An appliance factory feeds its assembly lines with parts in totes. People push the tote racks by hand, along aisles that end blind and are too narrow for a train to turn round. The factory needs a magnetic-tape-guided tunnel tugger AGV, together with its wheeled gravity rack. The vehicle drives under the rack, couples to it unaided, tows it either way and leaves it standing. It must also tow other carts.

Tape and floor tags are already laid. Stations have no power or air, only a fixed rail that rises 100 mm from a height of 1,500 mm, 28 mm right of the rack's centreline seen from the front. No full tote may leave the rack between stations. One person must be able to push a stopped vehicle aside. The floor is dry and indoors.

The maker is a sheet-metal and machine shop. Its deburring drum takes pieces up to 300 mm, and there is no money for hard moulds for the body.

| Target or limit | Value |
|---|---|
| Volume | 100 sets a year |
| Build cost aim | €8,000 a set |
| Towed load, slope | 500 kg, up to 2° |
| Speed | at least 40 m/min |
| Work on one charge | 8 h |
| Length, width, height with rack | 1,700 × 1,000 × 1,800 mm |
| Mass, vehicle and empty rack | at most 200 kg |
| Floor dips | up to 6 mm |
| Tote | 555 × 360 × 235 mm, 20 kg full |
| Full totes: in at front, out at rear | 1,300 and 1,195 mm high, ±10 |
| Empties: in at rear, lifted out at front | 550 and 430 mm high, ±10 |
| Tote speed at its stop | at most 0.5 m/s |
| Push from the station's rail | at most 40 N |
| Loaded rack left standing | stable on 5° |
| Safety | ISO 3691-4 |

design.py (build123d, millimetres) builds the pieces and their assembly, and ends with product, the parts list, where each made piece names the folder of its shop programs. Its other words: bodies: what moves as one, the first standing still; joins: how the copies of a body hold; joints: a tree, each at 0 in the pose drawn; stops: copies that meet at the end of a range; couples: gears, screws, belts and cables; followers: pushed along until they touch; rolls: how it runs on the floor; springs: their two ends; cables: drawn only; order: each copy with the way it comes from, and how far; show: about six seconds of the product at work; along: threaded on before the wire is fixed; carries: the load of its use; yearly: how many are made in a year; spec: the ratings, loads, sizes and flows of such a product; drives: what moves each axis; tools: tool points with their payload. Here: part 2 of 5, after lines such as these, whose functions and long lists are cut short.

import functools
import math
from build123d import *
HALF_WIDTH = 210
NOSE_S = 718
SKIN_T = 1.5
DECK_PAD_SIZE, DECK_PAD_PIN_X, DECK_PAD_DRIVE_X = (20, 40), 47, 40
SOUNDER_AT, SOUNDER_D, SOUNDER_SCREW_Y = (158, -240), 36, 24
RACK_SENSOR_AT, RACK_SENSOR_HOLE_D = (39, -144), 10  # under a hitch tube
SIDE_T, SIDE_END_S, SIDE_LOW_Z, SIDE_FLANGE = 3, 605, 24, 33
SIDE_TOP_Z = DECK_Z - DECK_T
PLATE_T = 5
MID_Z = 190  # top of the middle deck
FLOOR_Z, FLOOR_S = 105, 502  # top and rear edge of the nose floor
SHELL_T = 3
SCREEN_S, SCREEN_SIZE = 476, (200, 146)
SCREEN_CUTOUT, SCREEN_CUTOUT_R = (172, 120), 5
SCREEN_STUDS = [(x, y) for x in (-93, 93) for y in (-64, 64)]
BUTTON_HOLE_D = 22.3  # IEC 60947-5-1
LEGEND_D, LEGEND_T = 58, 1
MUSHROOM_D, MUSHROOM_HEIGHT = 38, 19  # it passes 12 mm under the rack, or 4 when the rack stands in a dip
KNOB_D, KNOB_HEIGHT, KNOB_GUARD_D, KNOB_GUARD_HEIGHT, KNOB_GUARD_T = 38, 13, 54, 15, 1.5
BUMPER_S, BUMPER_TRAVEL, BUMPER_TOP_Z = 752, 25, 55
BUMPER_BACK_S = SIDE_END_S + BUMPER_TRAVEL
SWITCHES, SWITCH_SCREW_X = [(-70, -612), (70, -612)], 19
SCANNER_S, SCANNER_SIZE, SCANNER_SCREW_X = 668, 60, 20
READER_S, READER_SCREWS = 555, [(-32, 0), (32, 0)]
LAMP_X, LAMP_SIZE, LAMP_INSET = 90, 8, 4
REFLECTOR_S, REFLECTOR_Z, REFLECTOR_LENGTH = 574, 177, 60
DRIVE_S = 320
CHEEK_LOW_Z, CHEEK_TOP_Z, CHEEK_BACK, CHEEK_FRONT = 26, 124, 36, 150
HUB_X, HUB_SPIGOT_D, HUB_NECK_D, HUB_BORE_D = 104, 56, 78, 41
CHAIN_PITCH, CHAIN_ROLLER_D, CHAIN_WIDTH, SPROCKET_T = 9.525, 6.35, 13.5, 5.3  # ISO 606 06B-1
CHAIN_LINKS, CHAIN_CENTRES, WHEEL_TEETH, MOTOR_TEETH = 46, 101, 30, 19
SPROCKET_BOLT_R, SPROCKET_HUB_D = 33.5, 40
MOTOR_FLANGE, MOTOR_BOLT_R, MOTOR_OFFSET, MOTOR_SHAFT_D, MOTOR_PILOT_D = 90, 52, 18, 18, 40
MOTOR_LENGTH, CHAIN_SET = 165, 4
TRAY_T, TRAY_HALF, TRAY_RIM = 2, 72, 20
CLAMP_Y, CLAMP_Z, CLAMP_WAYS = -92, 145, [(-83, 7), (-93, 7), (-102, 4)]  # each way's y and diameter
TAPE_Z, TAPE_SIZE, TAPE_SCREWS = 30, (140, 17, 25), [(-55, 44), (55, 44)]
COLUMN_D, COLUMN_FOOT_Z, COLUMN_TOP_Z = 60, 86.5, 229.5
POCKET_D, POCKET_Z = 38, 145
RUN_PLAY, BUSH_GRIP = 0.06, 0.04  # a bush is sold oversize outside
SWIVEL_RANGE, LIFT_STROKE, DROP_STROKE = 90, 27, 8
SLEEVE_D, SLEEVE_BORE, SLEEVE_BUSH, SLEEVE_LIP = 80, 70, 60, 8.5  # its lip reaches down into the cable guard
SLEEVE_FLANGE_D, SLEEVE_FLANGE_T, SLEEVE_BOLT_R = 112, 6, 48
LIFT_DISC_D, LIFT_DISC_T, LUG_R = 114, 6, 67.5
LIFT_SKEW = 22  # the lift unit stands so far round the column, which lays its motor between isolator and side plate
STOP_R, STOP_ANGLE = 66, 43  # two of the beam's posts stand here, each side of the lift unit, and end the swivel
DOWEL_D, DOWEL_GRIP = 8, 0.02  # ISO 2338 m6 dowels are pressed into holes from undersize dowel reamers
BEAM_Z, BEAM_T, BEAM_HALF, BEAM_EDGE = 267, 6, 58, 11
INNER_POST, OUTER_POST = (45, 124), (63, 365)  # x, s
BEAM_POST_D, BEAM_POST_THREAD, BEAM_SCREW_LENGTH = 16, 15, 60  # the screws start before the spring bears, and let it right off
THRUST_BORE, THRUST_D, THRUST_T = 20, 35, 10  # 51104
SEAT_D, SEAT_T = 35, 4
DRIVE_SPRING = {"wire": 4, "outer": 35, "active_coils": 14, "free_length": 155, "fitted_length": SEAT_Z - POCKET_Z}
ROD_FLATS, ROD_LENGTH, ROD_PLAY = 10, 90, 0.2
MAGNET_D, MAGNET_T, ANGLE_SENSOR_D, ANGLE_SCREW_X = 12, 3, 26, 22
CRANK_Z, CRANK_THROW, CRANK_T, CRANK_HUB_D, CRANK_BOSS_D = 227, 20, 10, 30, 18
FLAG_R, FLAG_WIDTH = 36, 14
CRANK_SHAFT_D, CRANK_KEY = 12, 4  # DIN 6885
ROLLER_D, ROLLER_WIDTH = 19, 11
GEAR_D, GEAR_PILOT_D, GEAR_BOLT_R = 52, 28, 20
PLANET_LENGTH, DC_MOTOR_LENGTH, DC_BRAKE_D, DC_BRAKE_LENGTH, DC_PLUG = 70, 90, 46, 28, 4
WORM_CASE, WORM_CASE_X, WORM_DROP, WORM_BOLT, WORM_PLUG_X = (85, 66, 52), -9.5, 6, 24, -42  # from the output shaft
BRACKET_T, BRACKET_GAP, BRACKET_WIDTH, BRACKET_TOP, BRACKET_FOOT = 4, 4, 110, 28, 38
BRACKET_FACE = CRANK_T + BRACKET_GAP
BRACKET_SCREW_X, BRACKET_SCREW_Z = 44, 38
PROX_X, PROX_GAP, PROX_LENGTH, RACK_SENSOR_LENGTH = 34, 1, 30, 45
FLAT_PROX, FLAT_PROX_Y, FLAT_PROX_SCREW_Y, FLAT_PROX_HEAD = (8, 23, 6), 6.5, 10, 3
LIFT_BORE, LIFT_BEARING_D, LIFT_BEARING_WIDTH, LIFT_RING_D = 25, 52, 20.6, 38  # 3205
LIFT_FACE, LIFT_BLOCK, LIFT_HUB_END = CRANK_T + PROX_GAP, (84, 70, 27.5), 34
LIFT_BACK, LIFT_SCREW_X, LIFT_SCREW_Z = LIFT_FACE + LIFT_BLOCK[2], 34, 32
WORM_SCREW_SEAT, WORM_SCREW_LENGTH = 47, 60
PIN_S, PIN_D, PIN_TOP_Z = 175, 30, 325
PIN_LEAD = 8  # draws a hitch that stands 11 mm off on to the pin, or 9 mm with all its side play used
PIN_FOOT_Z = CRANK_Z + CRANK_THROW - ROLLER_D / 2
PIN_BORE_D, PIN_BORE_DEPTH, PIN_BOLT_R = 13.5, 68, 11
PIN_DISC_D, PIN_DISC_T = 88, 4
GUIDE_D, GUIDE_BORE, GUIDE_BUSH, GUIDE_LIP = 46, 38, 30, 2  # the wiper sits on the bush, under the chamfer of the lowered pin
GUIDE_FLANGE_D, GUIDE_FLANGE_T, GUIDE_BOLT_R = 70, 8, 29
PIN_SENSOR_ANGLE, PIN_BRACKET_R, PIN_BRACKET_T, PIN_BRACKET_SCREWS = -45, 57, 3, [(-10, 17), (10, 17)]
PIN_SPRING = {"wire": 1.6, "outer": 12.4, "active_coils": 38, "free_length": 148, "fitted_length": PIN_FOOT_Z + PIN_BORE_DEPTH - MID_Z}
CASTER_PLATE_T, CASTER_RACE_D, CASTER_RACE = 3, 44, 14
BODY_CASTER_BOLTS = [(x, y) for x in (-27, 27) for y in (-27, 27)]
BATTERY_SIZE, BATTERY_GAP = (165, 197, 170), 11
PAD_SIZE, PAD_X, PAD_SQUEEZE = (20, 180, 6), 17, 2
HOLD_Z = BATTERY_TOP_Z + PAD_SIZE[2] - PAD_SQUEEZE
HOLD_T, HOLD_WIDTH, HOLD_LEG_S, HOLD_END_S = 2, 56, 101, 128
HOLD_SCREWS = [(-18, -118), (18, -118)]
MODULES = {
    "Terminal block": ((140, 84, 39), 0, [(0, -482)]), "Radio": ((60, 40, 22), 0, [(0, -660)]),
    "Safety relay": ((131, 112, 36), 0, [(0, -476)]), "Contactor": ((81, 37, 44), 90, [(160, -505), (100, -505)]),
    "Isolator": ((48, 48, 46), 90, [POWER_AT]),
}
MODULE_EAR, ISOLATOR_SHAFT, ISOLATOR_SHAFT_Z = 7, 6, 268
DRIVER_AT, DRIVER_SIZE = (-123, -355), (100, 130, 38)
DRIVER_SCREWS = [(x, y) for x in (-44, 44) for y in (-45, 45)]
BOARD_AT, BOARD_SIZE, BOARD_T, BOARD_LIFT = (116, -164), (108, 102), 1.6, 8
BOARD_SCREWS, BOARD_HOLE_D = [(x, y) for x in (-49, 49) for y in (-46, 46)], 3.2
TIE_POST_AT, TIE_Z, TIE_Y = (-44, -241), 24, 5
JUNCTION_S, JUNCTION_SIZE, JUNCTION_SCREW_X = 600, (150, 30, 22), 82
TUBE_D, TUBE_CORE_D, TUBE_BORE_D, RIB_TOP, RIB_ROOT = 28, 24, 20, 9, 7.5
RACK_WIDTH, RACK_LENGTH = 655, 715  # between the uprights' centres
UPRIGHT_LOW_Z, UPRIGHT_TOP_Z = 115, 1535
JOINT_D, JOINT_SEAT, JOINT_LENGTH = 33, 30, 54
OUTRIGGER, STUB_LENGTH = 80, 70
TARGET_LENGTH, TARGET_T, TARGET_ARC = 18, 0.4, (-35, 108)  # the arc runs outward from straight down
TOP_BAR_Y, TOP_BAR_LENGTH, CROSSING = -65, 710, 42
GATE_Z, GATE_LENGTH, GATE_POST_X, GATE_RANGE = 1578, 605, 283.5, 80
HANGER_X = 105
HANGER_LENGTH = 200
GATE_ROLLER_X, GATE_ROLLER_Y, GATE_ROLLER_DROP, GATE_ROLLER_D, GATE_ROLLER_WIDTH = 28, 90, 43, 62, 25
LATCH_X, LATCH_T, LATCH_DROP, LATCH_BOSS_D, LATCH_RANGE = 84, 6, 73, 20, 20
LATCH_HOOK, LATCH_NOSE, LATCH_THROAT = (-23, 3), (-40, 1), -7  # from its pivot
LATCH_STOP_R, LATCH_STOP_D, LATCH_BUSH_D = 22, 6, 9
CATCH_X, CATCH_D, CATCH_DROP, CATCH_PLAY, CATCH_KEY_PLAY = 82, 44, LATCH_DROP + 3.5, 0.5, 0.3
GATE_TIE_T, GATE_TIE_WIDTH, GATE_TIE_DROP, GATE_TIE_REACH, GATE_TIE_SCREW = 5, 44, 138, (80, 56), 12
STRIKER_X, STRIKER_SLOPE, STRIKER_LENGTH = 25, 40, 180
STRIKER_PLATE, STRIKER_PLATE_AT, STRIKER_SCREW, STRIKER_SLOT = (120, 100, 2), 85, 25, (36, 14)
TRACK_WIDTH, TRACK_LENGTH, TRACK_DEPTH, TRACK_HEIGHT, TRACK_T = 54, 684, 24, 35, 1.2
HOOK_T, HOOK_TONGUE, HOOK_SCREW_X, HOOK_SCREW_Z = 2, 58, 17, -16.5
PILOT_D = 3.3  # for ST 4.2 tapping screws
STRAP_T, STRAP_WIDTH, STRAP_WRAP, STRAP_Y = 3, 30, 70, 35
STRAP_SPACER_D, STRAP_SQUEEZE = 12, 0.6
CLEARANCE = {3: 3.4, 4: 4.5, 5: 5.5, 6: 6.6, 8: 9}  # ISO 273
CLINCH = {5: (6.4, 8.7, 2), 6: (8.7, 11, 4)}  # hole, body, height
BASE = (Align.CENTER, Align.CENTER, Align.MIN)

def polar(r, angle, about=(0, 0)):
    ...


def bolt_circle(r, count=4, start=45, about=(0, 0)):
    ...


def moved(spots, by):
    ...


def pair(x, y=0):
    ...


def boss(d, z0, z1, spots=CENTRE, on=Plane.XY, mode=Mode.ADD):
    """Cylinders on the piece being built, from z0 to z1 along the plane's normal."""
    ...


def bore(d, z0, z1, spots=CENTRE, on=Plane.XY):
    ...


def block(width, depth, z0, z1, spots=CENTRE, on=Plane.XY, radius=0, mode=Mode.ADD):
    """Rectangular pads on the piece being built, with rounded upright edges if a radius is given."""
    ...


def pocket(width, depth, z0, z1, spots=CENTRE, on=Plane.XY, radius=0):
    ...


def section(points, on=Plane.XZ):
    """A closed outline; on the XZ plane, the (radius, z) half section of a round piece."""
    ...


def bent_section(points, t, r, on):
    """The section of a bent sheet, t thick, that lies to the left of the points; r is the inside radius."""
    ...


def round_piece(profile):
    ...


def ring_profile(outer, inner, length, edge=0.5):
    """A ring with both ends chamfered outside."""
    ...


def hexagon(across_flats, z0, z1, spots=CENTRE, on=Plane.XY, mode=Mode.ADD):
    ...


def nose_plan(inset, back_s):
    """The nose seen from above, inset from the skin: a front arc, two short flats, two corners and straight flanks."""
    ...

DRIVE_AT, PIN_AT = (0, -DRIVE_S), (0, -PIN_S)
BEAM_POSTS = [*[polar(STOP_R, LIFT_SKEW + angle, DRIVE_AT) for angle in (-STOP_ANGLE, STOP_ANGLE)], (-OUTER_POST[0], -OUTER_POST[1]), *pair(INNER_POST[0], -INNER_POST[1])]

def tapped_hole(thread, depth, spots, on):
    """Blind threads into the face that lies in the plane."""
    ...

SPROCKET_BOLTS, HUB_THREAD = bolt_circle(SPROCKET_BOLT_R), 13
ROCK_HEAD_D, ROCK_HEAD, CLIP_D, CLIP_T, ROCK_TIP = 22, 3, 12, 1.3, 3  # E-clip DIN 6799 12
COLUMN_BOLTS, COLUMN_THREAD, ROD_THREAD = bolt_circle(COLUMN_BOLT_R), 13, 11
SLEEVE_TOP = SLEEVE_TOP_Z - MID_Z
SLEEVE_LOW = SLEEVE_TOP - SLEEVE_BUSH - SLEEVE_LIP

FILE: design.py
SLEEVE_OUTSIDE = [
    (SLEEVE_D / 2 - 1, SLEEVE_LOW), (SLEEVE_D / 2, SLEEVE_LOW + 1), (SLEEVE_D / 2, 0), (SLEEVE_FLANGE_D / 2, 0),
    (SLEEVE_FLANGE_D / 2, SLEEVE_FLANGE_T), (SLEEVE_D / 2, SLEEVE_FLANGE_T), (SLEEVE_D / 2, SLEEVE_TOP - 0.5), (SLEEVE_D / 2 - 0.5, SLEEVE_TOP),
]
SLEEVE_INSIDE = [
    (COLUMN_D / 2 + 2, SLEEVE_LOW), (COLUMN_D / 2 + 2, SLEEVE_LOW + SLEEVE_LIP), (SLEEVE_BORE / 2, SLEEVE_LOW + SLEEVE_LIP),
    (SLEEVE_BORE / 2, SLEEVE_TOP - 1), (SLEEVE_BORE / 2 + 0.5, SLEEVE_TOP),
]


def make_sleeve():
    """The underside of its flange is z = 0."""
    with BuildPart() as sleeve:
        revolve(section(SLEEVE_OUTSIDE + SLEEVE_INSIDE[::-1]), Axis.Z)
        bore(CLEARANCE[5], 0, SLEEVE_FLANGE_T, bolt_circle(SLEEVE_BOLT_R))
    return sleeve.part


LUG_HALF = 180 - SWIVEL_RANGE - STOP_ANGLE - math.degrees(math.asin(BEAM_POST_D / 2 / STOP_R))


def make_lift_disc():
    """The crank lifts it by its rim; its lug meets a post at each end of the swivel."""
    with BuildPart() as disc:
        with BuildSketch():
            with BuildLine():
                lug = CenterArc((0, 0), LUG_R, LIFT_SKEW + 180 - LUG_HALF, 2 * LUG_HALF)
                Polyline(lug @ 1, (0, 0), lug @ 0)
            make_face()
            Circle(LIFT_DISC_D / 2)
            Circle(POCKET_D / 2, mode=Mode.SUBTRACT)
        extrude(amount=LIFT_DISC_T, dir=(0, 0, 1))
        bore(CLEARANCE[5], 0, LIFT_DISC_T, COLUMN_BOLTS)
    return disc.part


SEAT_SPIGOT, SEAT_PILOT = (12, -70), ((THRUST_BORE - 0.1) / 2, SEAT_T + THRUST_T + BEAM_T - 1)
SEAT_OUTSIDE = [
    (SEAT_SPIGOT[0] - 1, SEAT_SPIGOT[1]), (SEAT_SPIGOT[0], SEAT_SPIGOT[1] + 1), (SEAT_SPIGOT[0], 0), (SEAT_D / 2, 0),
    (SEAT_D / 2, SEAT_T), (SEAT_PILOT[0], SEAT_T), (SEAT_PILOT[0], SEAT_PILOT[1] - 1), (SEAT_PILOT[0] - 1, SEAT_PILOT[1]),
]
MAGNET_SEAT_D = MAGNET_D + 0.1


def make_spring_seat():
    """The column's hexagon rod slides in it and turns it, and with it the magnet under the angle sensor, at any height of the unit.
    Its spigot takes the rod while the spring is still free, before the beam is drawn down."""
    with BuildPart() as seat:
        revolve(section([(0, SEAT_SPIGOT[1]), *SEAT_OUTSIDE, (0, SEAT_PILOT[1])]), Axis.Z)
        hexagon(ROD_FLATS + ROD_PLAY, SEAT_SPIGOT[1], SEAT_PILOT[1], mode=Mode.SUBTRACT)
        bore(MAGNET_SEAT_D, SEAT_PILOT[1] - MAGNET_T, SEAT_PILOT[1])
    return seat.part


def coil(spring):
    with BuildPart() as piece:
        boss(spring["outer"], 0, spring["fitted_length"])
        bore(spring["outer"] - 2 * spring["wire"], 0, spring["fitted_length"])
    return piece.part


def make_drive_spring():
    return coil(DRIVE_SPRING)


def make_pin_spring():
    return coil(PIN_SPRING)


GUIDE_SPOTS, ANGLE_SPOTS = bolt_circle(GUIDE_BOLT_R, about=PIN_AT), pair(ANGLE_SCREW_X, -DRIVE_S)


def make_top_beam():
    """Takes the thrust of the drive spring and the pull of the tow pin."""
    inner, outer, stop = INNER_POST[1] - BEAM_EDGE, OUTER_POST[1], -BEAM_POSTS[0][1]
    with BuildPart() as beam:
        block(2 * BEAM_HALF, outer - inner, 0, BEAM_T, [(0, -(inner + outer) / 2)], radius=6)
        block(2 * OUTER_POST[0] + BEAM_POST_D, outer - stop + 2 * BEAM_EDGE, 0, BEAM_T, [(0, -(outer + stop) / 2)], radius=6)
        pocket(HOLD_WIDTH + 4, 2 * (HOLD_END_S + 2), 0, BEAM_T, radius=4)  # lets the battery strap out
        bore(GUIDE_D + 0.3, 0, BEAM_T, [PIN_AT])
        bore(THRUST_BORE + 0.3, 0, BEAM_T, [DRIVE_AT])
        bore(CLEARANCE[6], 0, BEAM_T, BEAM_POSTS)
        bore(5, 0, BEAM_T, GUIDE_SPOTS)
        bore(3, 0, BEAM_T, ANGLE_SPOTS)
        bore(8, 0, BEAM_T, [RACK_SENSOR_AT])
    return beam.part


# ================================================================== crank units and tow pin
CRANK_KEY_TO = CRANK_SHAFT_D / 2 + 1.8


def crank_blank():
    with BuildPart() as blank:
        with BuildSketch():
            Circle(CRANK_HUB_D / 2)
            with Locations((0, CRANK_THROW / 2)):
                SlotCenterToCenter(CRANK_THROW, CRANK_BOSS_D, rotation=90)
            with Locations(((FLAG_R - 0.5) / 2, 0)):
                RectangleRounded(FLAG_R - 0.5, FLAG_WIDTH, 3)
        extrude(amount=CRANK_T)
    return blank.part


def crank_holes(length):
    """The roller stands at +y, the sensors' flag at +x, the key at -y and the set screw at -x."""
    bore(CRANK_SHAFT_D, 0, length)
    pocket(CRANK_KEY, CRANK_KEY_TO, 0, length, [(0, -CRANK_KEY_TO / 2)])
    bore(8, 0, CRANK_T, [(0, CRANK_THROW)])
    bore(5, -CRANK_HUB_D, 0, [(0, CRANK_T / 2)], Plane.YZ)


def make_crank():
    with BuildPart() as crank:
        add(crank_blank())
        crank_holes(CRANK_T)
    return crank.part


LIFT_HUB_R = (LIFT_BORE + 0.012) / 2  # m5
LIFT_HUB = [(CRANK_HUB_D / 2, CRANK_T), (CRANK_HUB_D / 2, LIFT_FACE), (LIFT_HUB_R, LIFT_FACE), (LIFT_HUB_R, LIFT_HUB_END - 1), (LIFT_HUB_R - 1, LIFT_HUB_END)]


def lift_crank_plan():
    hub, flag, arm, top = CRANK_HUB_D / 2 + 1, FLAG_WIDTH / 2, CRANK_BOSS_D / 2, CRANK_THROW + CRANK_BOSS_D / 2
    with BuildSketch() as plan:
        Polygon((-hub, -hub), (hub, -hub), (FLAG_R - 0.5, -flag), (FLAG_R - 0.5, flag), (arm, top), (-arm, top), (-hub, hub), align=None)
        fillet(plan.vertices(), 6)
    return plan.sketch


def make_lift_crank():
    """Its hub runs in a bearing of its own, so that the gearmotor gives only torque."""
    with BuildPart() as crank:
        extrude(lift_crank_plan(), CRANK_T, dir=(0, 0, 1))
        revolve(section([(0, CRANK_T), *LIFT_HUB, (0, LIFT_HUB_END)]), Axis.Z)
        crank_holes(LIFT_HUB_END)
    return crank.part


GEAR_BOLTS = bolt_circle(GEAR_BOLT_R)


def make_crank_bracket():
    """The crank's axis is z, and y is up."""
    deck = MID_Z - CRANK_Z
    with BuildPart() as bracket:
        extrude(bent_section([(deck, BRACKET_FOOT), (deck, 0), (BRACKET_TOP, 0)], BRACKET_T, BRACKET_T, Plane.YZ), BRACKET_WIDTH / 2, both=True)
        bore(GEAR_PILOT_D + 0.2, 0, BRACKET_T)
        bore(CLEARANCE[5], 0, BRACKET_T, GEAR_BOLTS)
        bore(8, 0, BRACKET_T, pair(PROX_X))
        bore(CLEARANCE[5], -deck - BRACKET_T, -deck, pair(BRACKET_SCREW_X, BRACKET_SCREW_Z - BRACKET_FACE), Plane.XZ)
    return bracket.part


LIFT_SEAT_D, LIFT_SEAT_Z = LIFT_BEARING_D - 0.02, LIFT_FACE + LIFT_BEARING_WIDTH  # N7
WORM_PILOT_D, WORM_BOLTS, WORM_THREAD = 44, pair(WORM_BOLT, -WORM_BOLT) + pair(WORM_BOLT, WORM_BOLT), 15
LIFT_PILOT_D, LIFT_REBATE_X, LIFT_REBATE_Z = WORM_PILOT_D + 0.04, PROX_X - FLAT_PROX[0] / 2, LIFT_FACE + FLAT_PROX[2]
LIFT_FOOT, FLAT_PROX_SCREWS, FLAT_PROX_THREAD = Plane.XZ.offset(CRANK_Z - MID_Z), pair(PROX_X, FLAT_PROX_SCREW_Y), 6


def make_lift_bracket():
    """Holds the crank's bearing and the gearmotor in one line. The crank's axis is z, and y is up.

    The gearmotor is screwed on from behind, last; until then a tube through the pilot's bore backs the bearing's inner ring.
    """
    width, height, _ = LIFT_BLOCK
    with BuildPart() as bracket:
        block(width, height, LIFT_FACE, LIFT_BACK, [(0, height / 2 + MID_Z - CRANK_Z)])
        pocket(width, 2 * height, LIFT_FACE, LIFT_REBATE_Z, pair(LIFT_REBATE_X + width / 2))  # seats of the two sensors
        bore(LIFT_SEAT_D, LIFT_FACE, LIFT_SEAT_Z)
        with Locations((0, 0, LIFT_FACE)):
            Cone(LIFT_SEAT_D / 2 + 0.5, LIFT_SEAT_D / 2, 0.5, align=BASE, mode=Mode.SUBTRACT)
        bore(LIFT_PILOT_D, LIFT_FACE, LIFT_BACK)
        tapped_hole(5, WORM_THREAD, WORM_BOLTS, Plane.XY.offset(LIFT_BACK))
        tapped_hole(3, FLAT_PROX_THREAD, pair(PROX_X, -FLAT_PROX_SCREW_Y), Plane.XY.offset(LIFT_REBATE_Z).reverse())
        bore(CLEARANCE[6], -height, 0, pair(LIFT_SCREW_X, LIFT_SCREW_Z), LIFT_FOOT)
    return bracket.part


PIN_LENGTH, PIN_R = PIN_TOP_Z - PIN_FOOT_Z, (PIN_D - RUN_PLAY) / 2
PIN_OUTSIDE = [(PIN_R - 0.5, 0), (PIN_R, 0.5), (PIN_R, PIN_LENGTH - PIN_LEAD), (PIN_R - PIN_LEAD, PIN_LENGTH)]
PIN_BOLTS, PIN_THREAD = bolt_circle(PIN_BOLT_R, 3, 0), 10


def make_tow_pin():
    with BuildPart() as pin:
        revolve(section([(0, 0), *PIN_OUTSIDE, (0, PIN_LENGTH)]), Axis.Z)
        bore(PIN_BORE_D, 0, PIN_BORE_DEPTH)
        tapped_hole(4, PIN_THREAD, PIN_BOLTS, Plane.XY.reverse())
    return pin.part


def make_pin_disc():
    with BuildPart() as disc:
        boss(PIN_DISC_D, 0, PIN_DISC_T)
        bore(PIN_BORE_D, 0, PIN_DISC_T)
        bore(CLEARANCE[4], 0, PIN_DISC_T, PIN_BOLTS)
    return disc.part


PIN_SENSOR_Z = PIN_FOOT_Z - PIN_DISC_T / 2 - MID_Z


def make_pin_sensor_bracket():
    """Holds the sensor that sees the pin disc's rim only when the pin is right up; its foot points to +y."""
    with BuildPart() as bracket:
        extrude(bent_section([(0, PIN_SENSOR_Z + 9), (0, 0), (26, 0)], PIN_BRACKET_T, PIN_BRACKET_T, Plane.YZ), 17, both=True)
        bore(8, -PIN_BRACKET_T, 0, [(0, PIN_SENSOR_Z)], Plane.XZ)
        bore(CLEARANCE[4], 0, PIN_BRACKET_T, PIN_BRACKET_SCREWS)
    return bracket.part


GUIDE_Z = BEAM_Z + BEAM_T
GUIDE_LOW = PIN_FOOT_Z - GUIDE_Z
GUIDE_OUTSIDE = [
    (GUIDE_D / 2 - 1, GUIDE_LOW), (GUIDE_D / 2, GUIDE_LOW + 1), (GUIDE_D / 2, 0), (GUIDE_FLANGE_D / 2, 0),
    (GUIDE_FLANGE_D / 2, GUIDE_FLANGE_T - 1), (GUIDE_FLANGE_D / 2 - 1, GUIDE_FLANGE_T),
]
GUIDE_INSIDE = [
    (PIN_D / 2 + 1, GUIDE_LOW), (PIN_D / 2 + 1, GUIDE_LOW + GUIDE_LIP), (GUIDE_BORE / 2, GUIDE_LOW + GUIDE_LIP),
    (GUIDE_BORE / 2, GUIDE_FLANGE_T - 0.5), (GUIDE_BORE / 2 + 0.5, GUIDE_FLANGE_T),
]


def make_pin_guide():
    """The underside of its flange is z = 0; its lower end stops the pin."""
    with BuildPart() as guide:
        revolve(section(GUIDE_OUTSIDE + GUIDE_INSIDE[::-1]), Axis.Z)
        bore(CLEARANCE[5], 0, GUIDE_FLANGE_T, bolt_circle(GUIDE_BOLT_R))
    return guide.part


# ================================================================== electrics
HOLD_SPOTS = HOLD_SCREWS + [(-x, -y) for x, y in HOLD_SCREWS]


def make_battery_strap():
    """Holds both batteries down through two foam pads. With it off, they lift out by their handles."""
    top, leg = HOLD_Z - MID_Z, HOLD_LEG_S
    with BuildPart() as strap:
        line = [(-HOLD_END_S, 0), (-leg, 0), (-leg, top), (leg, top), (leg, 0), (HOLD_END_S, 0)]
        extrude(bent_section(line, HOLD_T, HOLD_T, Plane.YZ), HOLD_WIDTH / 2, both=True)
        bore(CLEARANCE[5], 0, HOLD_T, HOLD_SPOTS)
    return strap.part


def make_control_board():
    with BuildPart() as board:
        block(*BOARD_SIZE, 0, BOARD_T)
        bore(BOARD_HOLE_D, 0, BOARD_T, BOARD_SCREWS)
    return board.part


# ================================================================== rack
def tube_outline(core=TUBE_CORE_D):
    """The outside of the 28 mm lean tube: a round core with four dovetail ribs."""
    top, root = (math.sqrt(TUBE_D**2 - RIB_TOP**2) / 2, RIB_TOP / 2), (math.sqrt(TUBE_CORE_D**2 - RIB_ROOT**2) / 2, RIB_ROOT / 2)
    with BuildSketch(mode=Mode.PRIVATE) as rib:
        with BuildLine():
            ThreePointArc((top[0], -top[1]), (TUBE_D / 2, 0), top)
            Polyline(top, root, (0, 0), (root[0], -root[1]), (top[0], -top[1]))
        make_face()
    with BuildSketch() as outline:
        Circle(core / 2)
        with PolarLocations(0, 4):
            add(rib.sketch)
    return outline.sketch


def tube(length):
    with BuildPart() as piece:
        extrude(tube_outline(), length, dir=(0, 0, 1))
        bore(TUBE_BORE_D, 0, length)
    return piece.part


UPRIGHT_LENGTH = UPRIGHT_TOP_Z - UPRIGHT_LOW_Z
CROSS_LENGTH, SIDE_LENGTH = RACK_WIDTH - 2 * JOINT_SEAT, RACK_LENGTH - 2 * JOINT_SEAT
STRIKER_SCREWS = [(0, STRIKER_PLATE_AT - STRIKER_SCREW), (0, STRIKER_PLATE_AT + STRIKER_SCREW)]


def make_upright():
    return tube(UPRIGHT_LENGTH)


def make_cross_tube():
    return tube(CROSS_LENGTH)


def make_side_tube():
    return tube(SIDE_LENGTH)


def make_stub_tube():
    return tube(STUB_LENGTH)


def make_top_bar():
    return tube(TOP_BAR_LENGTH)


def make_gate_bar():
    return tube(GATE_LENGTH)


GATE_TIE_HOLES = [(0, GATE_TIE_DROP - JOINT_SEAT + z) for z in (-GATE_TIE_SCREW, GATE_TIE_SCREW)]
LATCH_PIVOT, LATCH_STOP = (0, LATCH_DROP - JOINT_SEAT), (0, LATCH_DROP + LATCH_STOP_R - JOINT_SEAT)
LATCH_ROLLER = (GATE_ROLLER_Y, LATCH_DROP - GATE_ROLLER_DROP)
CATCH_FRONT, CATCH_BACK = LATCH_HOOK[0] + CATCH_PLAY, -LATCH_BOSS_D / 2


def make_hanger():
    with BuildPart() as hanger:
        add(tube(HANGER_LENGTH))
        bore(PILOT_D, 0, TUBE_D, GATE_TIE_HOLES, Plane.XZ)
    return hanger.part


def make_latch_hanger():
    with BuildPart() as hanger:
        add(make_hanger())
        bore(LATCH_BUSH_D, -TUBE_D, TUBE_D, [LATCH_PIVOT], Plane.YZ)
        bore(LATCH_STOP_D - DOWEL_GRIP, -TUBE_D, TUBE_D, [LATCH_STOP], Plane.YZ)
    return hanger.part


def make_gate_tie():
    """Makes one gate of the two hangers. It bellies out behind them, so that its weight shuts the gate with 0.3 N m."""
    (x, depth), end = GATE_TIE_REACH, HANGER_X + TUBE_D / 2
    with BuildPart() as tie:
        extrude(bent_section([(-end, 0), (-x, 0), (-x, depth), (x, depth), (x, 0), (end, 0)], GATE_TIE_T, GATE_TIE_T, Plane.XZ), GATE_TIE_WIDTH / 2, both=True)
        bore(CLEARANCE[4], 0, GATE_TIE_T, pair(HANGER_X, -GATE_TIE_SCREW) + pair(HANGER_X, GATE_TIE_SCREW))
    return tie.part


def catch_blank():
    """Drawn flat about the bar: x to the rear, y up."""
    with BuildPart() as blank:
        with BuildSketch():
            Circle(CATCH_D / 2)
            Polygon((0, 0), (CATCH_FRONT + 2, 0), (CATCH_FRONT, -CATCH_D), (CATCH_FRONT, -CATCH_DROP), (CATCH_BACK, -CATCH_DROP), (CATCH_BACK, 14 - LATCH_DROP), (14, -15), align=None)
            Circle((TUBE_CORE_D + CATCH_KEY_PLAY) / 2, mode=Mode.SUBTRACT)
            for angle in (0, 90):
                Rectangle(TUBE_D + CATCH_KEY_PLAY, RIB_TOP + CATCH_KEY_PLAY, angle, mode=Mode.SUBTRACT)
        extrude(amount=LATCH_T)
    return blank.part


def make_gate_catch():
    """Keyed on the fixed bar's ribs. The gate shuts against the back of its tooth, and the latch hooks its front."""
    with BuildPart() as catch:
        add(catch_blank())
        bore(3, -CATCH_D, 0, [(0, LATCH_T / 2)], Plane.XZ)
    return catch.part


def make_gate_latch():
    """Drawn flat about its pivot: x to the rear, y up. The roller's weight holds the hook in, and the tote pulls it in line with the pivot.

    The station's rail lifts the roller: with 15 N that frees the hook, and with 30 N it then swings the gate up.
    """
    lobe, slot_play = LATCH_STOP_R + LATCH_STOP_D + 3, 0.4
    short = math.degrees(slot_play / 2 / LATCH_STOP_R)
    with BuildPart() as latch:
        with BuildSketch():
            SlotCenterPoint((LATCH_ROLLER[0] / 2, LATCH_ROLLER[1] / 2), LATCH_ROLLER, LATCH_BOSS_D)
            Polygon((0, LATCH_THROAT), (LATCH_HOOK[0], LATCH_THROAT), LATCH_HOOK, LATCH_NOSE, (LATCH_NOSE[0], LATCH_THROAT), (-16, -lobe), (6, -lobe), (26, 0), align=None)
            with BuildLine(mode=Mode.PRIVATE) as slot:
                CenterArc((0, 0), LATCH_STOP_R, -90 - LATCH_RANGE + short, LATCH_RANGE - 2 * short)
            SlotArc(slot.edge(), LATCH_STOP_D + slot_play, mode=Mode.SUBTRACT)
        extrude(amount=LATCH_T)
        bore(6, 0, LATCH_T)
        bore(CLEARANCE[8], 0, LATCH_T, [LATCH_ROLLER])
    return latch.part


def make_striker_tube():
    with BuildPart() as piece:
        add(tube(STRIKER_LENGTH))
        bore(PILOT_D, 0, TUBE_D, STRIKER_SCREWS, Plane.XZ)
    return piece.part


def make_striker_plate():
    width, length, t = STRIKER_PLATE
    depth, gap = STRIKER_SLOT
    with BuildPart() as plate:
        block(width, length, 0, t, radius=3)
        pocket(2 * depth, gap, 0, t, pair(width / 2, -19) + pair(width / 2, 19), radius=3)
        bore(CLEARANCE[4], 0, t, [(0, -STRIKER_SCREW), (0, STRIKER_SCREW)])
    return plate.part


def make_track_hook():
    """Hangs on a tube along x; two screws under the tube draw it shut, and its tongue carries the track."""
    r, floor = TUBE_D / 2, -TRACK_DEPTH - HOOK_T
    with BuildPart() as hook:
        extrude(bent_section([(-r, floor + 2), (-r, r), (r, r), (r, floor), (HOOK_TONGUE, floor)], HOOK_T, HOOK_T, Plane.YZ), TRACK_WIDTH / 2, both=True)
        bore(CLEARANCE[4], 0, r + HOOK_T, pair(HOOK_SCREW_X, HOOK_SCREW_Z), Plane.XZ)
        bore(PILOT_D, -r - HOOK_T, 0, pair(HOOK_SCREW_X, HOOK_SCREW_Z), Plane.XZ)
        with BuildSketch(Plane.XY.offset(floor)):
            with Locations((0, HOOK_TONGUE - 14)):
                SlotCenterToCenter(4, CLEARANCE[4], rotation=90)
        extrude(amount=HOOK_T, mode=Mode.SUBTRACT)
    return hook.part


STRAP_SPACER_PROFILE = ring_profile(STRAP_SPACER_D, CLEARANCE[6], TUBE_D - STRAP_SQUEEZE)


def make_strap_spacer():
    """Takes the bolt's pull once it has bowed the straps."""
    return round_piece(STRAP_SPACER_PROFILE)


def make_caster_strap():
    """Lies over both outrigger tubes; a second one, upside down, lies under them."""
    r, x = TUBE_D / 2, OUTRIGGER / 2
    corner = (x + r * math.tan(math.radians(STRAP_WRAP / 2)), r)
    tip = polar(corner[0] - x + 4, -STRAP_WRAP, corner)
    with BuildPart() as strap:
        extrude(bent_section([(-tip[0], tip[1]), (-corner[0], r), corner, tip], STRAP_T, STRAP_T, Plane.XZ), STRAP_WIDTH / 2, both=True)
        bore(CLEARANCE[6], r, r + STRAP_T)
    return strap.part


# ================================================================== bought: fasteners and bearings
def shank(d, length):
    return [(0, -length), (0.4 * d, -length), (d / 2, 0.1 * d - length)]


@functools.cache
def make_button_screw(d, length):
    """ISO 7380."""
    head, high, key = {3: (5.7, 1.65, 2), 4: (7.6, 2.2, 2.5), 5: (9.5, 2.75, 3), 6: (10.5, 3.3, 4), 8: (14, 4.4, 5)}[d]
    with BuildPart() as screw:
        revolve(section([*shank(d, length), (d / 2, 0), (head / 2, 0), (head / 2, 0.15 * high), (0.45 * head, 0.4 * high), (0.25 * head, high), (0, high)]), Axis.Z)
        hexagon(key, 0.4 * high, high, mode=Mode.SUBTRACT)
    return screw.part


def make_cap_screw(d, length):
    """ISO 4762."""
    head, key = {3: (5.5, 2.5), 5: (8.5, 4), 6: (10, 5)}[d]
    with BuildPart() as screw:
        revolve(section([*shank(d, length), (d / 2, 0), (head / 2, 0), (head / 2, 0.9 * d), (0.45 * head, d), (0, d)]), Axis.Z)
        hexagon(key, 0.45 * d, d, mode=Mode.SUBTRACT)
    return screw.part


def make_countersunk_screw(d, length):
    """ISO 10642."""
    with BuildPart() as screw:
        revolve(section([*shank(d, length), (d / 2, -0.62 * d), (1.12 * d, 0), (0, 0)]), Axis.Z)
        hexagon(0.6 * d, -0.4 * d, 0, mode=Mode.SUBTRACT)
    return screw.part

def make_hexagon_bolt(d, length):
    """ISO 4017."""
    across_flats, high = {6: (10, 4), 8: (13, 5.3)}[d]
    with BuildPart() as bolt:
        revolve(section([*shank(d, length), (d / 2, 0), (0, 0)]), Axis.Z)
        hexagon(across_flats, 0, high)
    return bolt.part


SHOULDER_LENGTH, SHOULDER_THREAD = 30, 11


def make_shoulder_screw():
    """ISO 7379, 8 mm with an M6 end; its shoulder bears on z = 0."""
    r, top = (8 - RUN_PLAY) / 2, SHOULDER_LENGTH + 5.5
    with BuildPart() as screw:
        revolve(section([*shank(6, SHOULDER_THREAD), (3, 0), (r, 0), (r, SHOULDER_LENGTH), (6.5, SHOULDER_LENGTH), (6.5, top), (0, top)]), Axis.Z)
        hexagon(4, top - 3.3, top, mode=Mode.SUBTRACT)
    return screw.part


def make_latch_bush():
    r = (LATCH_BUSH_D + BUSH_GRIP) / 2
    return round_piece([(4, -5), (r - 0.2, -5), (r, -4.5), (r, 0), (6.5, 0), (6.5, 0.5), (4, 0.5)])


def make_tapping_screw(length):
    """ST 4.2 pan head."""
    return round_piece([(0, -length), (0.4, -length), (2.1, 3.4 - length), (2.1, 0), (4, 0), (4, 2), (2.6, 3.5), (0, 3.5)])


def make_set_screw(d, length):
    """ISO 4026."""
    with BuildPart() as screw:
        revolve(section([*shank(d, length), (d / 2, 0), (0, 0)]), Axis.Z)
        hexagon(d / 2, -d / 2, 0, mode=Mode.SUBTRACT)
    return screw.part


def make_nut(d, across_flats, height):
    with BuildPart() as nut:
        hexagon(across_flats, 0, height)
        bore(d, 0, height)
    return nut.part


def make_lock_nut(d):
    """ISO 10511, with a nylon insert."""
    across_flats, height, collar = {4: (7, 3.2, 5), 5: (8, 4.7, 6.2), 6: (10, 5.2, 7), 8: (13, 6.8, 9.2)}[d]
    with BuildPart() as nut:
        hexagon(across_flats, 0, height)
        boss(0.9 * across_flats, height, collar)
        bore(d, 0, collar)
    return nut.part


def make_clinch_nut(d):
    hole, body, height = CLINCH[d]
    return round_piece([(d / 2, -0.9), (hole / 2, -0.9), (hole / 2, 0), (body / 2, 0), (body / 2, height), (d / 2, height)])


def make_stud():
    """Self-clinching stud M4 x 10."""
    return round_piece([(0, 0), (2, 0), (2, 9.5), (1.55, 10), (0, 10)])


def make_ring(outer, inner, length, edge=0.3):
    """Ring nuts, bushes, bearing rings, magnets and dowels."""
    return round_piece(ring_profile(outer, inner, length, edge))


def make_e_clip():
    with BuildPart() as clip:
        boss(23, 0, CLIP_T)
        bore(CLIP_D, 0, CLIP_T)
        pocket(23, 10.2, 0, CLIP_T, [(11.5, 0)])
    return clip.part


def make_spacer(d, across_flats, length):
    """Male below and female above."""
    with BuildPart() as spacer:
        hexagon(across_flats, 0, length)
        boss(d, -d - 2, 0)
        bore(d, length - 2 * d, length)
    return spacer.part


def make_tie_post():
    """With its tie drawn round two motor cables."""
    with BuildPart() as post:
        boss(22, 0, TIE_Z + 6)
        boss(4, -PLATE_T, 0)
        bore(7, -11, 11, pair(TIE_Y, TIE_Z), Plane.YZ)
    return post.part


CLAMP_FOOT_Z, CLAMP_THREAD = CHEEK_TOP_Z + TRAY_T, 9


def make_cable_clamp():
    """Two halves that snap shut on the motor and sensor cables."""
    way_z = CLAMP_Z - CLAMP_FOOT_Z
    with BuildPart() as clamp:
        block(16, 30, 0, way_z + 6, radius=3)
        bore(4, 0, CLAMP_THREAD)
        for y, d in CLAMP_WAYS:
            bore(d, -8, 8, [(y - CLAMP_Y, way_z)], Plane.YZ)
    return clamp.part


def make_grommet(hole, lip):
    r = hole / 2
    return round_piece([(r - 3, -1.5), (r + lip, -1.5), (r + lip, 0), (r, 0), (r, PLATE_T), (r + lip, PLATE_T), (r + lip, PLATE_T + 1.5), (r - 3, PLATE_T + 1.5)])


DECK_PADS = pair(DECK_PAD_PIN_X, -PIN_S) + pair(DECK_PAD_DRIVE_X, -DRIVE_S)


def make_deck_pad():
    """Stuck under a deck, it passes a step on to the top beam, and keeps the sheet off the angle sensor."""
    with BuildPart() as pad:
        block(*DECK_PAD_SIZE, 0, SIDE_TOP_Z - GUIDE_Z)
    return pad.part


BOBBIN_LENGTH = FLOOR_Z - PLATE_T - BUMPER_TOP_Z


def make_bobbin():
    with BuildPart() as bobbin:
        boss(20, 0, BOBBIN_LENGTH)
        boss(6, BOBBIN_LENGTH, BOBBIN_LENGTH + PLATE_T)
        bore(6, 0, 11)
    return bobbin.part


# ================================================================== bought: drives
MOTOR_GLAND = (MOTOR_OFFSET, 25 - MOTOR_LENGTH)  # along the vehicle, along the shaft
MOTOR_FACE_BOLTS = bolt_circle(MOTOR_BOLT_R, about=(MOTOR_OFFSET, 0))


def make_drive_motor():
    """Gearhead, brushless motor and brake; the shaft is z, and y is up."""
    middle = [(MOTOR_OFFSET, 0)]
    with BuildPart() as motor:
        block(MOTOR_FLANGE, MOTOR_FLANGE, -60, 0, middle, radius=7)
        block(MOTOR_FLANGE - 4, MOTOR_FLANGE - 4, -122, -60, middle, radius=16)
        boss(76, -MOTOR_LENGTH, -122, middle)
        boss(MOTOR_PILOT_D, 0, 4)
        boss(14, -46, -30, [MOTOR_GLAND], Plane.XZ)  # keyed plug
        bore(MOTOR_SHAFT_D + 0.1, -30, 4)
        bore(8, -16, 0, MOTOR_FACE_BOLTS)
    return motor.part


def make_drive_shaft():
    with BuildPart() as shaft:
        revolve(section(ring_profile(MOTOR_SHAFT_D, 0, 67), Plane.XZ.shift_origin((0, 0, -30))), Axis.Z)
        block(6, 6, 12, 35, [(-MOTOR_SHAFT_D / 2 + 0.5, 0)])
    return shaft.part


def pitch_radius(teeth):
    return teeth * CHAIN_PITCH / (2 * math.pi)


def sprocket_outline(teeth, first_gap):
    r, seat = pitch_radius(teeth), CHAIN_ROLLER_D / 2 + 0.1
    with BuildSketch(mode=Mode.PRIVATE) as gap:
        left, right = polar(seat, 115, (r, 0)), polar(seat, -115, (r, 0))
        with BuildLine():
            ThreePointArc(left, (r - seat, 0), right)
            Polyline(left, polar(5.5, 25, left), polar(5.5, -25, right), right)
        make_face()
    with BuildSketch() as outline:
        Circle(r + 2.2)
        with PolarLocations(0, teeth, start_angle=first_gap):
            add(gap.sketch, mode=Mode.SUBTRACT)
    return outline.sketch


def make_wheel_sprocket():
    with BuildPart() as sprocket:
        extrude(sprocket_outline(WHEEL_TEETH, 0), SPROCKET_T)
        bore(HUB_SPIGOT_D + 0.05, 0, SPROCKET_T)
        bore(CLEARANCE[5], 0, SPROCKET_T, SPROCKET_BOLTS)
    return sprocket.part


SPROCKET_SCREW_Z = 14


def make_motor_sprocket():
    with BuildPart() as sprocket:
        extrude(sprocket_outline(MOTOR_TEETH, 180), SPROCKET_T)
        boss(SPROCKET_HUB_D, 0, 21)
        bore(MOTOR_SHAFT_D + 0.02, 0, 21)
        pocket(2.8 + 3, 6.02, 0, 21, [(-MOTOR_SHAFT_D / 2 + 0.1, 0)])
        bore(6, 0, 20, [(0, SPROCKET_SCREW_Z)], Plane.XZ)
    return sprocket.part


def chain_line(out):
    """The chain's path, out beyond its pitch line; the wheel is at the origin and the motor toward -x."""
    big, small = pitch_radius(WHEEL_TEETH) + out, pitch_radius(MOTOR_TEETH) + out
    angle, motor = 90 + math.degrees(math.asin((big - small) / CHAIN_CENTRES)), (-CHAIN_CENTRES, 0)
    with BuildLine() as line:
        ThreePointArc((big, 0), polar(big, 45), polar(big, angle))
        Line(polar(big, angle), polar(small, angle, motor))
        ThreePointArc(polar(small, angle, motor), polar(small, 180, motor), polar(small, -angle, motor))
        Line(polar(small, -angle, motor), polar(big, -angle))
        ThreePointArc(polar(big, -angle), polar(big, -45), (big, 0))
    return Wire(line.edges())


def make_chain():
    path, gap = chain_line(0), 0.2
    plate = (CHAIN_WIDTH - SPROCKET_T) / 2 - gap
    with BuildPart() as chain:
        with BuildSketch(Plane.XY.offset(-gap - plate), Plane.XY.offset(SPROCKET_T + gap)):
            add(Face(chain_line(4.1)))
            add(Face(chain_line(-4.1)), mode=Mode.SUBTRACT)
        extrude(amount=plate)
        boss(CHAIN_ROLLER_D, -gap - plate, SPROCKET_T + gap + plate, [tuple(path @ (k / CHAIN_LINKS))[:2] for k in range(CHAIN_LINKS)])
    return chain.part


PIN_MOTOR_Z, PIN_MOTOR_END = PLANET_LENGTH + GEAR_D / 2, GEAR_D / 2 + DC_MOTOR_LENGTH + DC_BRAKE_LENGTH
PIN_PLUG = (-DC_BRAKE_D / 2 - DC_PLUG, DC_BRAKE_LENGTH / 2 - PIN_MOTOR_END, PIN_MOTOR_Z)


def make_crank_motor():
    """Planetary stages and a bevel box, under which motor and brake hang through the middle deck. Its face is z = 0, its shaft points to -z, and y is up."""
    motor_axis = [(0, PIN_MOTOR_Z)]
    with BuildPart() as motor:
        revolve(section(ring_profile(GEAR_D, 0, PLANET_LENGTH, 1)), Axis.Z)
        block(GEAR_D, GEAR_D, PLANET_LENGTH, PLANET_LENGTH + GEAR_D, radius=4)
        boss(GEAR_D - 1, GEAR_D / 2, PIN_MOTOR_END - DC_BRAKE_LENGTH, motor_axis, Plane.XZ)
        boss(DC_BRAKE_D, PIN_MOTOR_END - DC_BRAKE_LENGTH, PIN_MOTOR_END, motor_axis, Plane.XZ)
        boss(10, PIN_PLUG[0], 0, [PIN_PLUG[1:]], Plane.YZ)  # keyed plug
        boss(GEAR_PILOT_D, -3, 0)
        bore(CRANK_SHAFT_D + 0.1, -3, 25)
        bore(5, 0, 10, GEAR_BOLTS)
    return motor.part


WORM_PLUG = (WORM_PLUG_X, 0, WORM_CASE[2] + DC_PLUG)


def make_lift_motor():
    """A flat case with a worm and two spur stages, and the motor standing out from its end. Its face is z = 0, its shaft points to -z, and y is up."""
    length, height, thick = WORM_CASE
    end = WORM_CASE_X - length / 2
    with BuildPart() as motor:
        block(length, height, 0, thick, [(WORM_CASE_X, 0)], radius=6)
        boss(GEAR_D - 1, end - DC_MOTOR_LENGTH, end + 6, [(-WORM_DROP, thick / 2)], Plane.YZ)
        boss(10, thick, WORM_PLUG[2], [WORM_PLUG[:2]])  # keyed plug
        revolve(section([(0, -3), (WORM_PILOT_D / 2 - 0.5, -3), (WORM_PILOT_D / 2, -2.5), (WORM_PILOT_D / 2, 0), (0, 0)]), Axis.Z)
        bore(CRANK_SHAFT_D + 0.1, -3, 25)
        bore(CLEARANCE[5], 0, thick, WORM_BOLTS)
        bore(10, WORM_SCREW_SEAT, thick, WORM_BOLTS)
    return motor.part


def make_crank_shaft(face, hub_end):
    """The keyed output of a gearmotor whose face stands so far behind the crank's; in the crank's frame."""
    with BuildPart() as shaft:
        revolve(section(ring_profile(CRANK_SHAFT_D - 0.02, 0, face + 25)), Axis.Z)
        block(CRANK_KEY - 0.02, CRANK_KEY, 1, hub_end, [(0, 0.5 - CRANK_SHAFT_D / 2)])
    return shaft.part


def make_cam_roller():
    with BuildPart() as roller:
        boss(ROLLER_D, -1 - ROLLER_WIDTH, -1)
        boss(13, -1, 0)
        boss(8, 0, CRANK_T)
        hexagon(4, -1 - ROLLER_WIDTH, 3 - ROLLER_WIDTH, mode=Mode.SUBTRACT)
    return roller.part


# ================================================================== bought: casters
def caster_plate(width, length, bolts):
    """The top of the plate is z = 0."""
    with BuildPart() as plate:
        block(width, length, -CASTER_PLATE_T, 0, radius=6)
        boss(CASTER_RACE_D, -CASTER_RACE, -CASTER_PLATE_T)
        bore(12.1, -CASTER_RACE, -CASTER_PLATE_T)
        bore(CLEARANCE[6], -CASTER_PLATE_T, 0, bolts)
    return plate.part


def make_body_caster_plate():
    return caster_plate(70, 70, BODY_CASTER_BOLTS)


def make_rack_caster_plate():
    return caster_plate(64, 92, [(0, -STRAP_Y), (0, STRAP_Y)])


def axle_of(caster):
    """Where the wheel's axle lies under the plate: y, z."""
    return (-caster["trail"], caster["wheel"] / 2 - caster["height"])


def make_caster_fork(caster):
    (y, z), half, crown = axle_of(caster), caster["width"] / 2 + 1, -CASTER_RACE - 0.1
    leg = [(20, crown - 1), (-20, crown - 1), (y - 10, z + 4), (y - 8, z - 9), (y + 8, z - 9)]
    with BuildPart() as fork:
        boss(CASTER_RACE_D + 10, crown - 3, crown)
        boss(12, crown, -CASTER_PLATE_T - 0.1)
        for x in (half, -half - 2.5):
            extrude(section(leg, Plane.YZ.offset(x)), 2.5, dir=(1, 0, 0))
        boss(10, -half - 1, half + 1, [(y, z)], Plane.YZ)
        hexagon(13, half + 2.5, half + 7, [(y, z)], Plane.YZ)
        hexagon(13, -half - 7, -half - 2.5, [(y, z)], Plane.YZ)
    return fork.part


def make_wheel(d, width, hole=10.1):
    r, w = d / 2, width / 2
    half = [(hole / 2, w + 0.9), (10, w + 0.9), (12, w - 5), (r - 13, w - 5), (r - 11, w), (r - 3, w), (r, w - 4)]
    return round_piece(half + [(x, -z) for x, z in reversed(half)])


# ================================================================== bought: electrics
TERMINAL_X, TERMINAL_Y, TERMINAL_HEIGHT = 60, 75, 16
PLUS_AT, TERMINAL_TOP, FUSE_SIZE = (TERMINAL_X, -TERMINAL_Y), BATTERY_SIZE[2] + TERMINAL_HEIGHT, 22


def make_battery():
    width, length, height = BATTERY_SIZE
    with BuildPart() as battery:
        block(width - 2, length - 2, 0, height - 20, radius=5)
        block(width, length, height - 20, height, radius=5)
        block(14, 16, height, height + TERMINAL_HEIGHT, [(TERMINAL_X, -TERMINAL_Y), (TERMINAL_X, TERMINAL_Y)], radius=2)
        bore(6, TERMINAL_TOP - 11, TERMINAL_TOP, [PLUS_AT])
        block(60, 120, height, height + 5, [(-5, 0)], radius=10)  # carrying handle, folded down
        pocket(60, 100, height, height + 5, [(-17, 0)], radius=4)
    return battery.part


def make_battery_fuse():
    """Bolts on to the plus terminal, under its own insulating cover."""
    with BuildPart() as fuse:
        block(FUSE_SIZE, FUSE_SIZE, 0, FUSE_SIZE, radius=4)
        boss(6, -9, 0)
    return fuse.part


def make_battery_pad():
    with BuildPart() as pad:
        block(*PAD_SIZE[:2], -PAD_SIZE[2], 0)
    return pad.part


def make_module(name):
    """A housing with an ear at each end."""
    length, width, height = MODULES[name][0]
    with BuildPart() as module:
        block(length, width, 0, height - 4, radius=3)
        block(length - 6, width - 6, height - 4, height, radius=3)  # cover
        block(length + 4 * MODULE_EAR, 2 * MODULE_EAR, 0, 4, radius=3)
        bore(CLEARANCE[4], 0, 4, pair(length / 2 + MODULE_EAR))
    return module.part


def make_motor_driver():
    width, length, height = DRIVER_SIZE
    with BuildPart() as driver:
        block(width, length, 0, 4, radius=3)  # heat spreader, on the steel deck
        block(width - 24, length - 12, 4, height, radius=3)
        block(width - 36, 12, 8, 30, [(0, length / 2 - 6)])  # keyed plugs
        block(24, 14, height, height + 1)  # supply plug
        bore(CLEARANCE[4], 0, 4, DRIVER_SCREWS)
    return driver.part


def make_junction_box():
    length, width, height = JUNCTION_SIZE
    with BuildPart() as box:
        block(length, width, 0, height, radius=3)
        block(2 * JUNCTION_SCREW_X + 14, 14, 0, 4, radius=3)
        bore(CLEARANCE[4], 0, 4, pair(JUNCTION_SCREW_X))
    return box.part


def make_sounder():
    with BuildPart() as sounder:
        boss(SOUNDER_D, 0, 40)
        block(12, SOUNDER_SCREW_Y + 6, 0, 4, [(0, -SOUNDER_SCREW_Y / 2 - 3)], radius=3)
        bore(8, 36, 40)
        bore(CLEARANCE[4], 0, 4, [(0, -SOUNDER_SCREW_Y)])
    return sounder.part


SCREEN_DEPTH, BUTTON_DEPTH, BUTTON_THREAD, KEY_DEPTH = 28, 32, 16, 30


def make_screen():
    with BuildPart() as screen:
        block(*SCREEN_SIZE, 0, 4, radius=4)
        pocket(154, 90, 3.4, 4)
        block(SCREEN_CUTOUT[0] - 2, SCREEN_CUTOUT[1] - 2, -SCREEN_DEPTH, 0, radius=5)
        boss(4, -12, 0, SCREEN_STUDS)
    return screen.part


def button(head):
    return round_piece([(0, -BUTTON_DEPTH), (10, -BUTTON_DEPTH), (10, -BUTTON_THREAD), (11, -BUTTON_THREAD), (11, 0), *head])


def make_legend():
    """A flat coloured ring under a button."""
    with BuildPart() as legend:
        boss(LEGEND_D, 0, LEGEND_T)
        bore(BUTTON_HOLE_D, 0, LEGEND_T)
    return legend.part


def make_stop_button():
    """Latched, 4 mm down, its whole rim still stands 5 mm clear of the legend, to be gripped and twisted."""
    r, top = MUSHROOM_D / 2, MUSHROOM_HEIGHT
    return button([(14, 0), (14, 4), (10, 4), (10, 9), (r, 9), (r, top - 3), (r - 3, top - 0.5), (0, top)])


def make_power_button():
    """The isolator's rotary knob. As the hood comes down, the funnel in its neck finds the isolator's square shaft."""
    with BuildPart() as knob:
        revolve(section([(9, -BUTTON_THREAD), (11, -BUTTON_THREAD), (11, 0), (KNOB_D / 2, 0), (KNOB_D / 2, 3), (KNOB_D / 2 - 1, 4), (0, 4), (0, -12), (3, -12)]), Axis.Z)
        block(9, KNOB_D - 4, 4, KNOB_HEIGHT, radius=4)
        pocket(ISOLATOR_SHAFT + 0.4, ISOLATOR_SHAFT + 0.4, -BUTTON_THREAD, -2)
    return knob.part


def make_knob_guard():
    """A clear collar that keeps feet and carts off the power knob."""
    r, t, hole = KNOB_GUARD_D / 2, KNOB_GUARD_T, BUTTON_HOLE_D / 2
    return round_piece([(hole, 0), (r, 0), (r, KNOB_GUARD_HEIGHT), (r - t, KNOB_GUARD_HEIGHT), (r - t, t), (hole, t)])


def make_isolator():
    """Stands on the middle deck, so that no main lead goes to the hood."""
    with BuildPart() as isolator:
        add(make_module("Isolator"))
        block(ISOLATOR_SHAFT, ISOLATOR_SHAFT, MODULES["Isolator"][0][2], ISOLATOR_SHAFT_Z - MID_Z)
    return isolator.part


def make_key():
    """A flush 16 mm button."""
    return round_piece([(0, -KEY_DEPTH), (7, -KEY_DEPTH), (7, -BUTTON_THREAD), (8, -BUTTON_THREAD), (8, 0), (9.5, 0), (9, 1.5), (7, 1.5), (7, 1), (0, 1)])


def make_charge_socket():
    """With its dust cap on."""
    return button([(14, 0), (14, 2), (12, 2), (12, 7), (11, 8), (0, 8)])


def make_scanner():
    with BuildPart() as scanner:
        block(SCANNER_SIZE, SCANNER_SIZE, 0, 30, radius=8)
        revolve(section([(0, 30), (27, 30), (24, 62), (26, 62), (26, 68), (0, 70)]), Axis.Z)
        bore(5, 0, 9, pair(SCANNER_SCREW_X))
    return scanner.part


READER_HEIGHT = 35


def make_tag_reader():
    with BuildPart() as reader:
        block(80, 70, -READER_HEIGHT, 0, radius=6)
        bore(CLEARANCE[4], -READER_HEIGHT, 0, READER_SCREWS)
        bore(9, -READER_HEIGHT, -5, READER_SCREWS)
    return reader.part


def make_bumper_switch():
    """Its roller hangs half a millimetre behind the bumper's edge, and rides up over it."""
    roller_d = 14
    roller = (roller_d / 2 + 0.5 - BUMPER_BACK_S - SWITCHES[0][1], BUMPER_TOP_Z - SHELL_T / 2 + PLATE_T - FLOOR_Z)
    with BuildPart() as switch:
        block(2 * SWITCH_SCREW_X + 12, 20, -3, 0, radius=3)
        block(26, 20, -24, -3, radius=2)
        with BuildSketch(Plane.YZ):
            SlotCenterPoint((roller[0] / 2, (roller[1] - 20) / 2), roller, 7)  # the lever turns on its own shaft
        extrude(amount=1.5, both=True)
        boss(roller_d, -4, 4, [roller], Plane.YZ)
        bore(CLEARANCE[4], -3, 0, pair(SWITCH_SCREW_X))
    return switch.part


def make_tape_sensor():
    length, depth, height = TAPE_SIZE
    with BuildPart() as sensor:
        block(length, depth, 0, height, [(0, depth / 2)], radius=2)
        bore(4, -9, 0, moved(TAPE_SCREWS, (0, -TAPE_Z)), Plane.XZ)
    return sensor.part


def make_proximity_switch(length=PROX_LENGTH):
    """M8 x 1; its face is z = 0."""
    return round_piece([(0, 0), (3.6, 0), (4, 0.4), (4, length - 5), (3, length - 5), (3, length), (0, length)])


def make_flat_switch():
    """Its face is z = 0, and it senses at the origin."""
    width, length, thick = FLAT_PROX
    with BuildPart() as switch:
        block(width, length, 0, thick, [(0, FLAT_PROX_Y)], radius=1)
        bore(CLEARANCE[3], 0, thick, [(0, FLAT_PROX_SCREW_Y)])
        bore(6, 0, FLAT_PROX_HEAD, [(0, FLAT_PROX_SCREW_Y)])
    return switch.part


def make_hitch_target():
    """Reflective tape round the underside of a hitch tube along y. A rack sensor sees it only while the pin can find its pocket."""
    (start, end), r = TARGET_ARC, TUBE_D / 2
    with BuildPart() as tape:
        half_section = section([(r, -TARGET_LENGTH / 2), (r + TARGET_T, -TARGET_LENGTH / 2), (r + TARGET_T, TARGET_LENGTH / 2), (r, TARGET_LENGTH / 2)], Plane.XY.rotated((0, 90 - start, 0)))
        revolve(half_section, Axis((0, 0, 0), (0, -1, 0)), end - start)
    return tape.part


def make_angle_sensor():
    with BuildPart() as sensor:
        boss(ANGLE_SENSOR_D, 0, 4)
        block(2 * ANGLE_SCREW_X + 8, 10, 0, 2, radius=3)
        bore(CLEARANCE[3], 0, 2, pair(ANGLE_SCREW_X))
    return sensor.part


def make_reflector():
    """Carries the corner lamp's red line on along the flank, under the brow."""
    with BuildPart() as reflector:
        block(REFLECTOR_LENGTH, LAMP_SIZE, 0, SKIN_T, radius=3)
    return reflector.part


def make_corner_lamp():
    """A length of LED strip, stuck under the brow round the corner of the nose."""
    with BuildPart() as lamp:
        with BuildSketch():
            add(nose_plan(LAMP_INSET, SIDE_END_S + 2))
            add(nose_plan(LAMP_INSET + LAMP_SIZE, SIDE_END_S), mode=Mode.SUBTRACT)
            with Locations((LAMP_X, -NOSE_S)):
                Rectangle(2 * HALF_WIDTH + LAMP_X, NOSE_S, align=(Align.MAX, Align.CENTER), mode=Mode.SUBTRACT)
        extrude(amount=LAMP_SIZE / 2, both=True)
    return lamp.part


# ================================================================== bought: rack fittings
def claw(on=Plane.XY, top=JOINT_SEAT):
    """Two cast jaws, gripping the +z rib of a tube along the plane's x."""
    half, across = JOINT_D / 2, Plane(on.origin, x_dir=on.y_dir, z_dir=on.x_dir)
    with BuildPart() as jaws:
        extrude(section([(-8, 9), (8, 9), (half, 20), (half, top), (-half, top), (-half, 20)], across), half, both=True)
        extrude(across * tube_outline(), JOINT_D, both=True, mode=Mode.SUBTRACT)
    return jaws.part


def claw_bolt(z):
    bore(11, JOINT_D / 2 - 1.5, JOINT_D, [(0, z)], Plane.XZ)
    hexagon(5, JOINT_D / 2 - 5, JOINT_D / 2, [(0, z)], Plane.XZ, Mode.SUBTRACT)
    bore(11, -JOINT_D, 1.5 - JOINT_D / 2, [(0, z)], Plane.XZ)


def socket():
    r, bore_r = JOINT_D / 2, TUBE_D / 2
    return round_piece([(0, JOINT_SEAT - 8), (r - 0.5, JOINT_SEAT - 8), (r - 0.5, JOINT_LENGTH), (bore_r + 0.6, JOINT_LENGTH), (bore_r, JOINT_LENGTH - 1), (bore_r, JOINT_SEAT), (0, JOINT_SEAT)])


def make_tube_joint():
    """Grips a tube along x, and takes the end of another along z."""
    with BuildPart() as joint:
        add(claw())
        add(socket())
        claw_bolt(23.5)
    return joint.part


def make_crossing_joint():
    with BuildPart() as joint:
        add(claw(top=CROSSING / 2))
        add(claw(Plane((0, 0, CROSSING), x_dir=(0, 1, 0), z_dir=(0, 0, -1)), CROSSING / 2))
    return joint.part


STRIKER_TILT = Pos(0, 0, CROSSING) * Rot(90 - STRIKER_SLOPE, 0, 0)


def make_angle_joint():
    """A knuckle whose bolt locks the socket at its angle."""
    with BuildPart() as joint:
        add(claw(top=24))
        block(20, 22, 24, CROSSING)
        boss(26, -12, 12, [(0, CROSSING)], Plane.YZ)
        hexagon(10, -16, 16, [(0, CROSSING)], Plane.YZ)
        block(18, 20, 0, JOINT_SEAT - 7, on=Plane(STRIKER_TILT))
        add(STRIKER_TILT * socket())
    return joint.part


POST_WIDTH, HINGE_WIDTH, HINGE_SLEEVE_D = 18, 24, 33
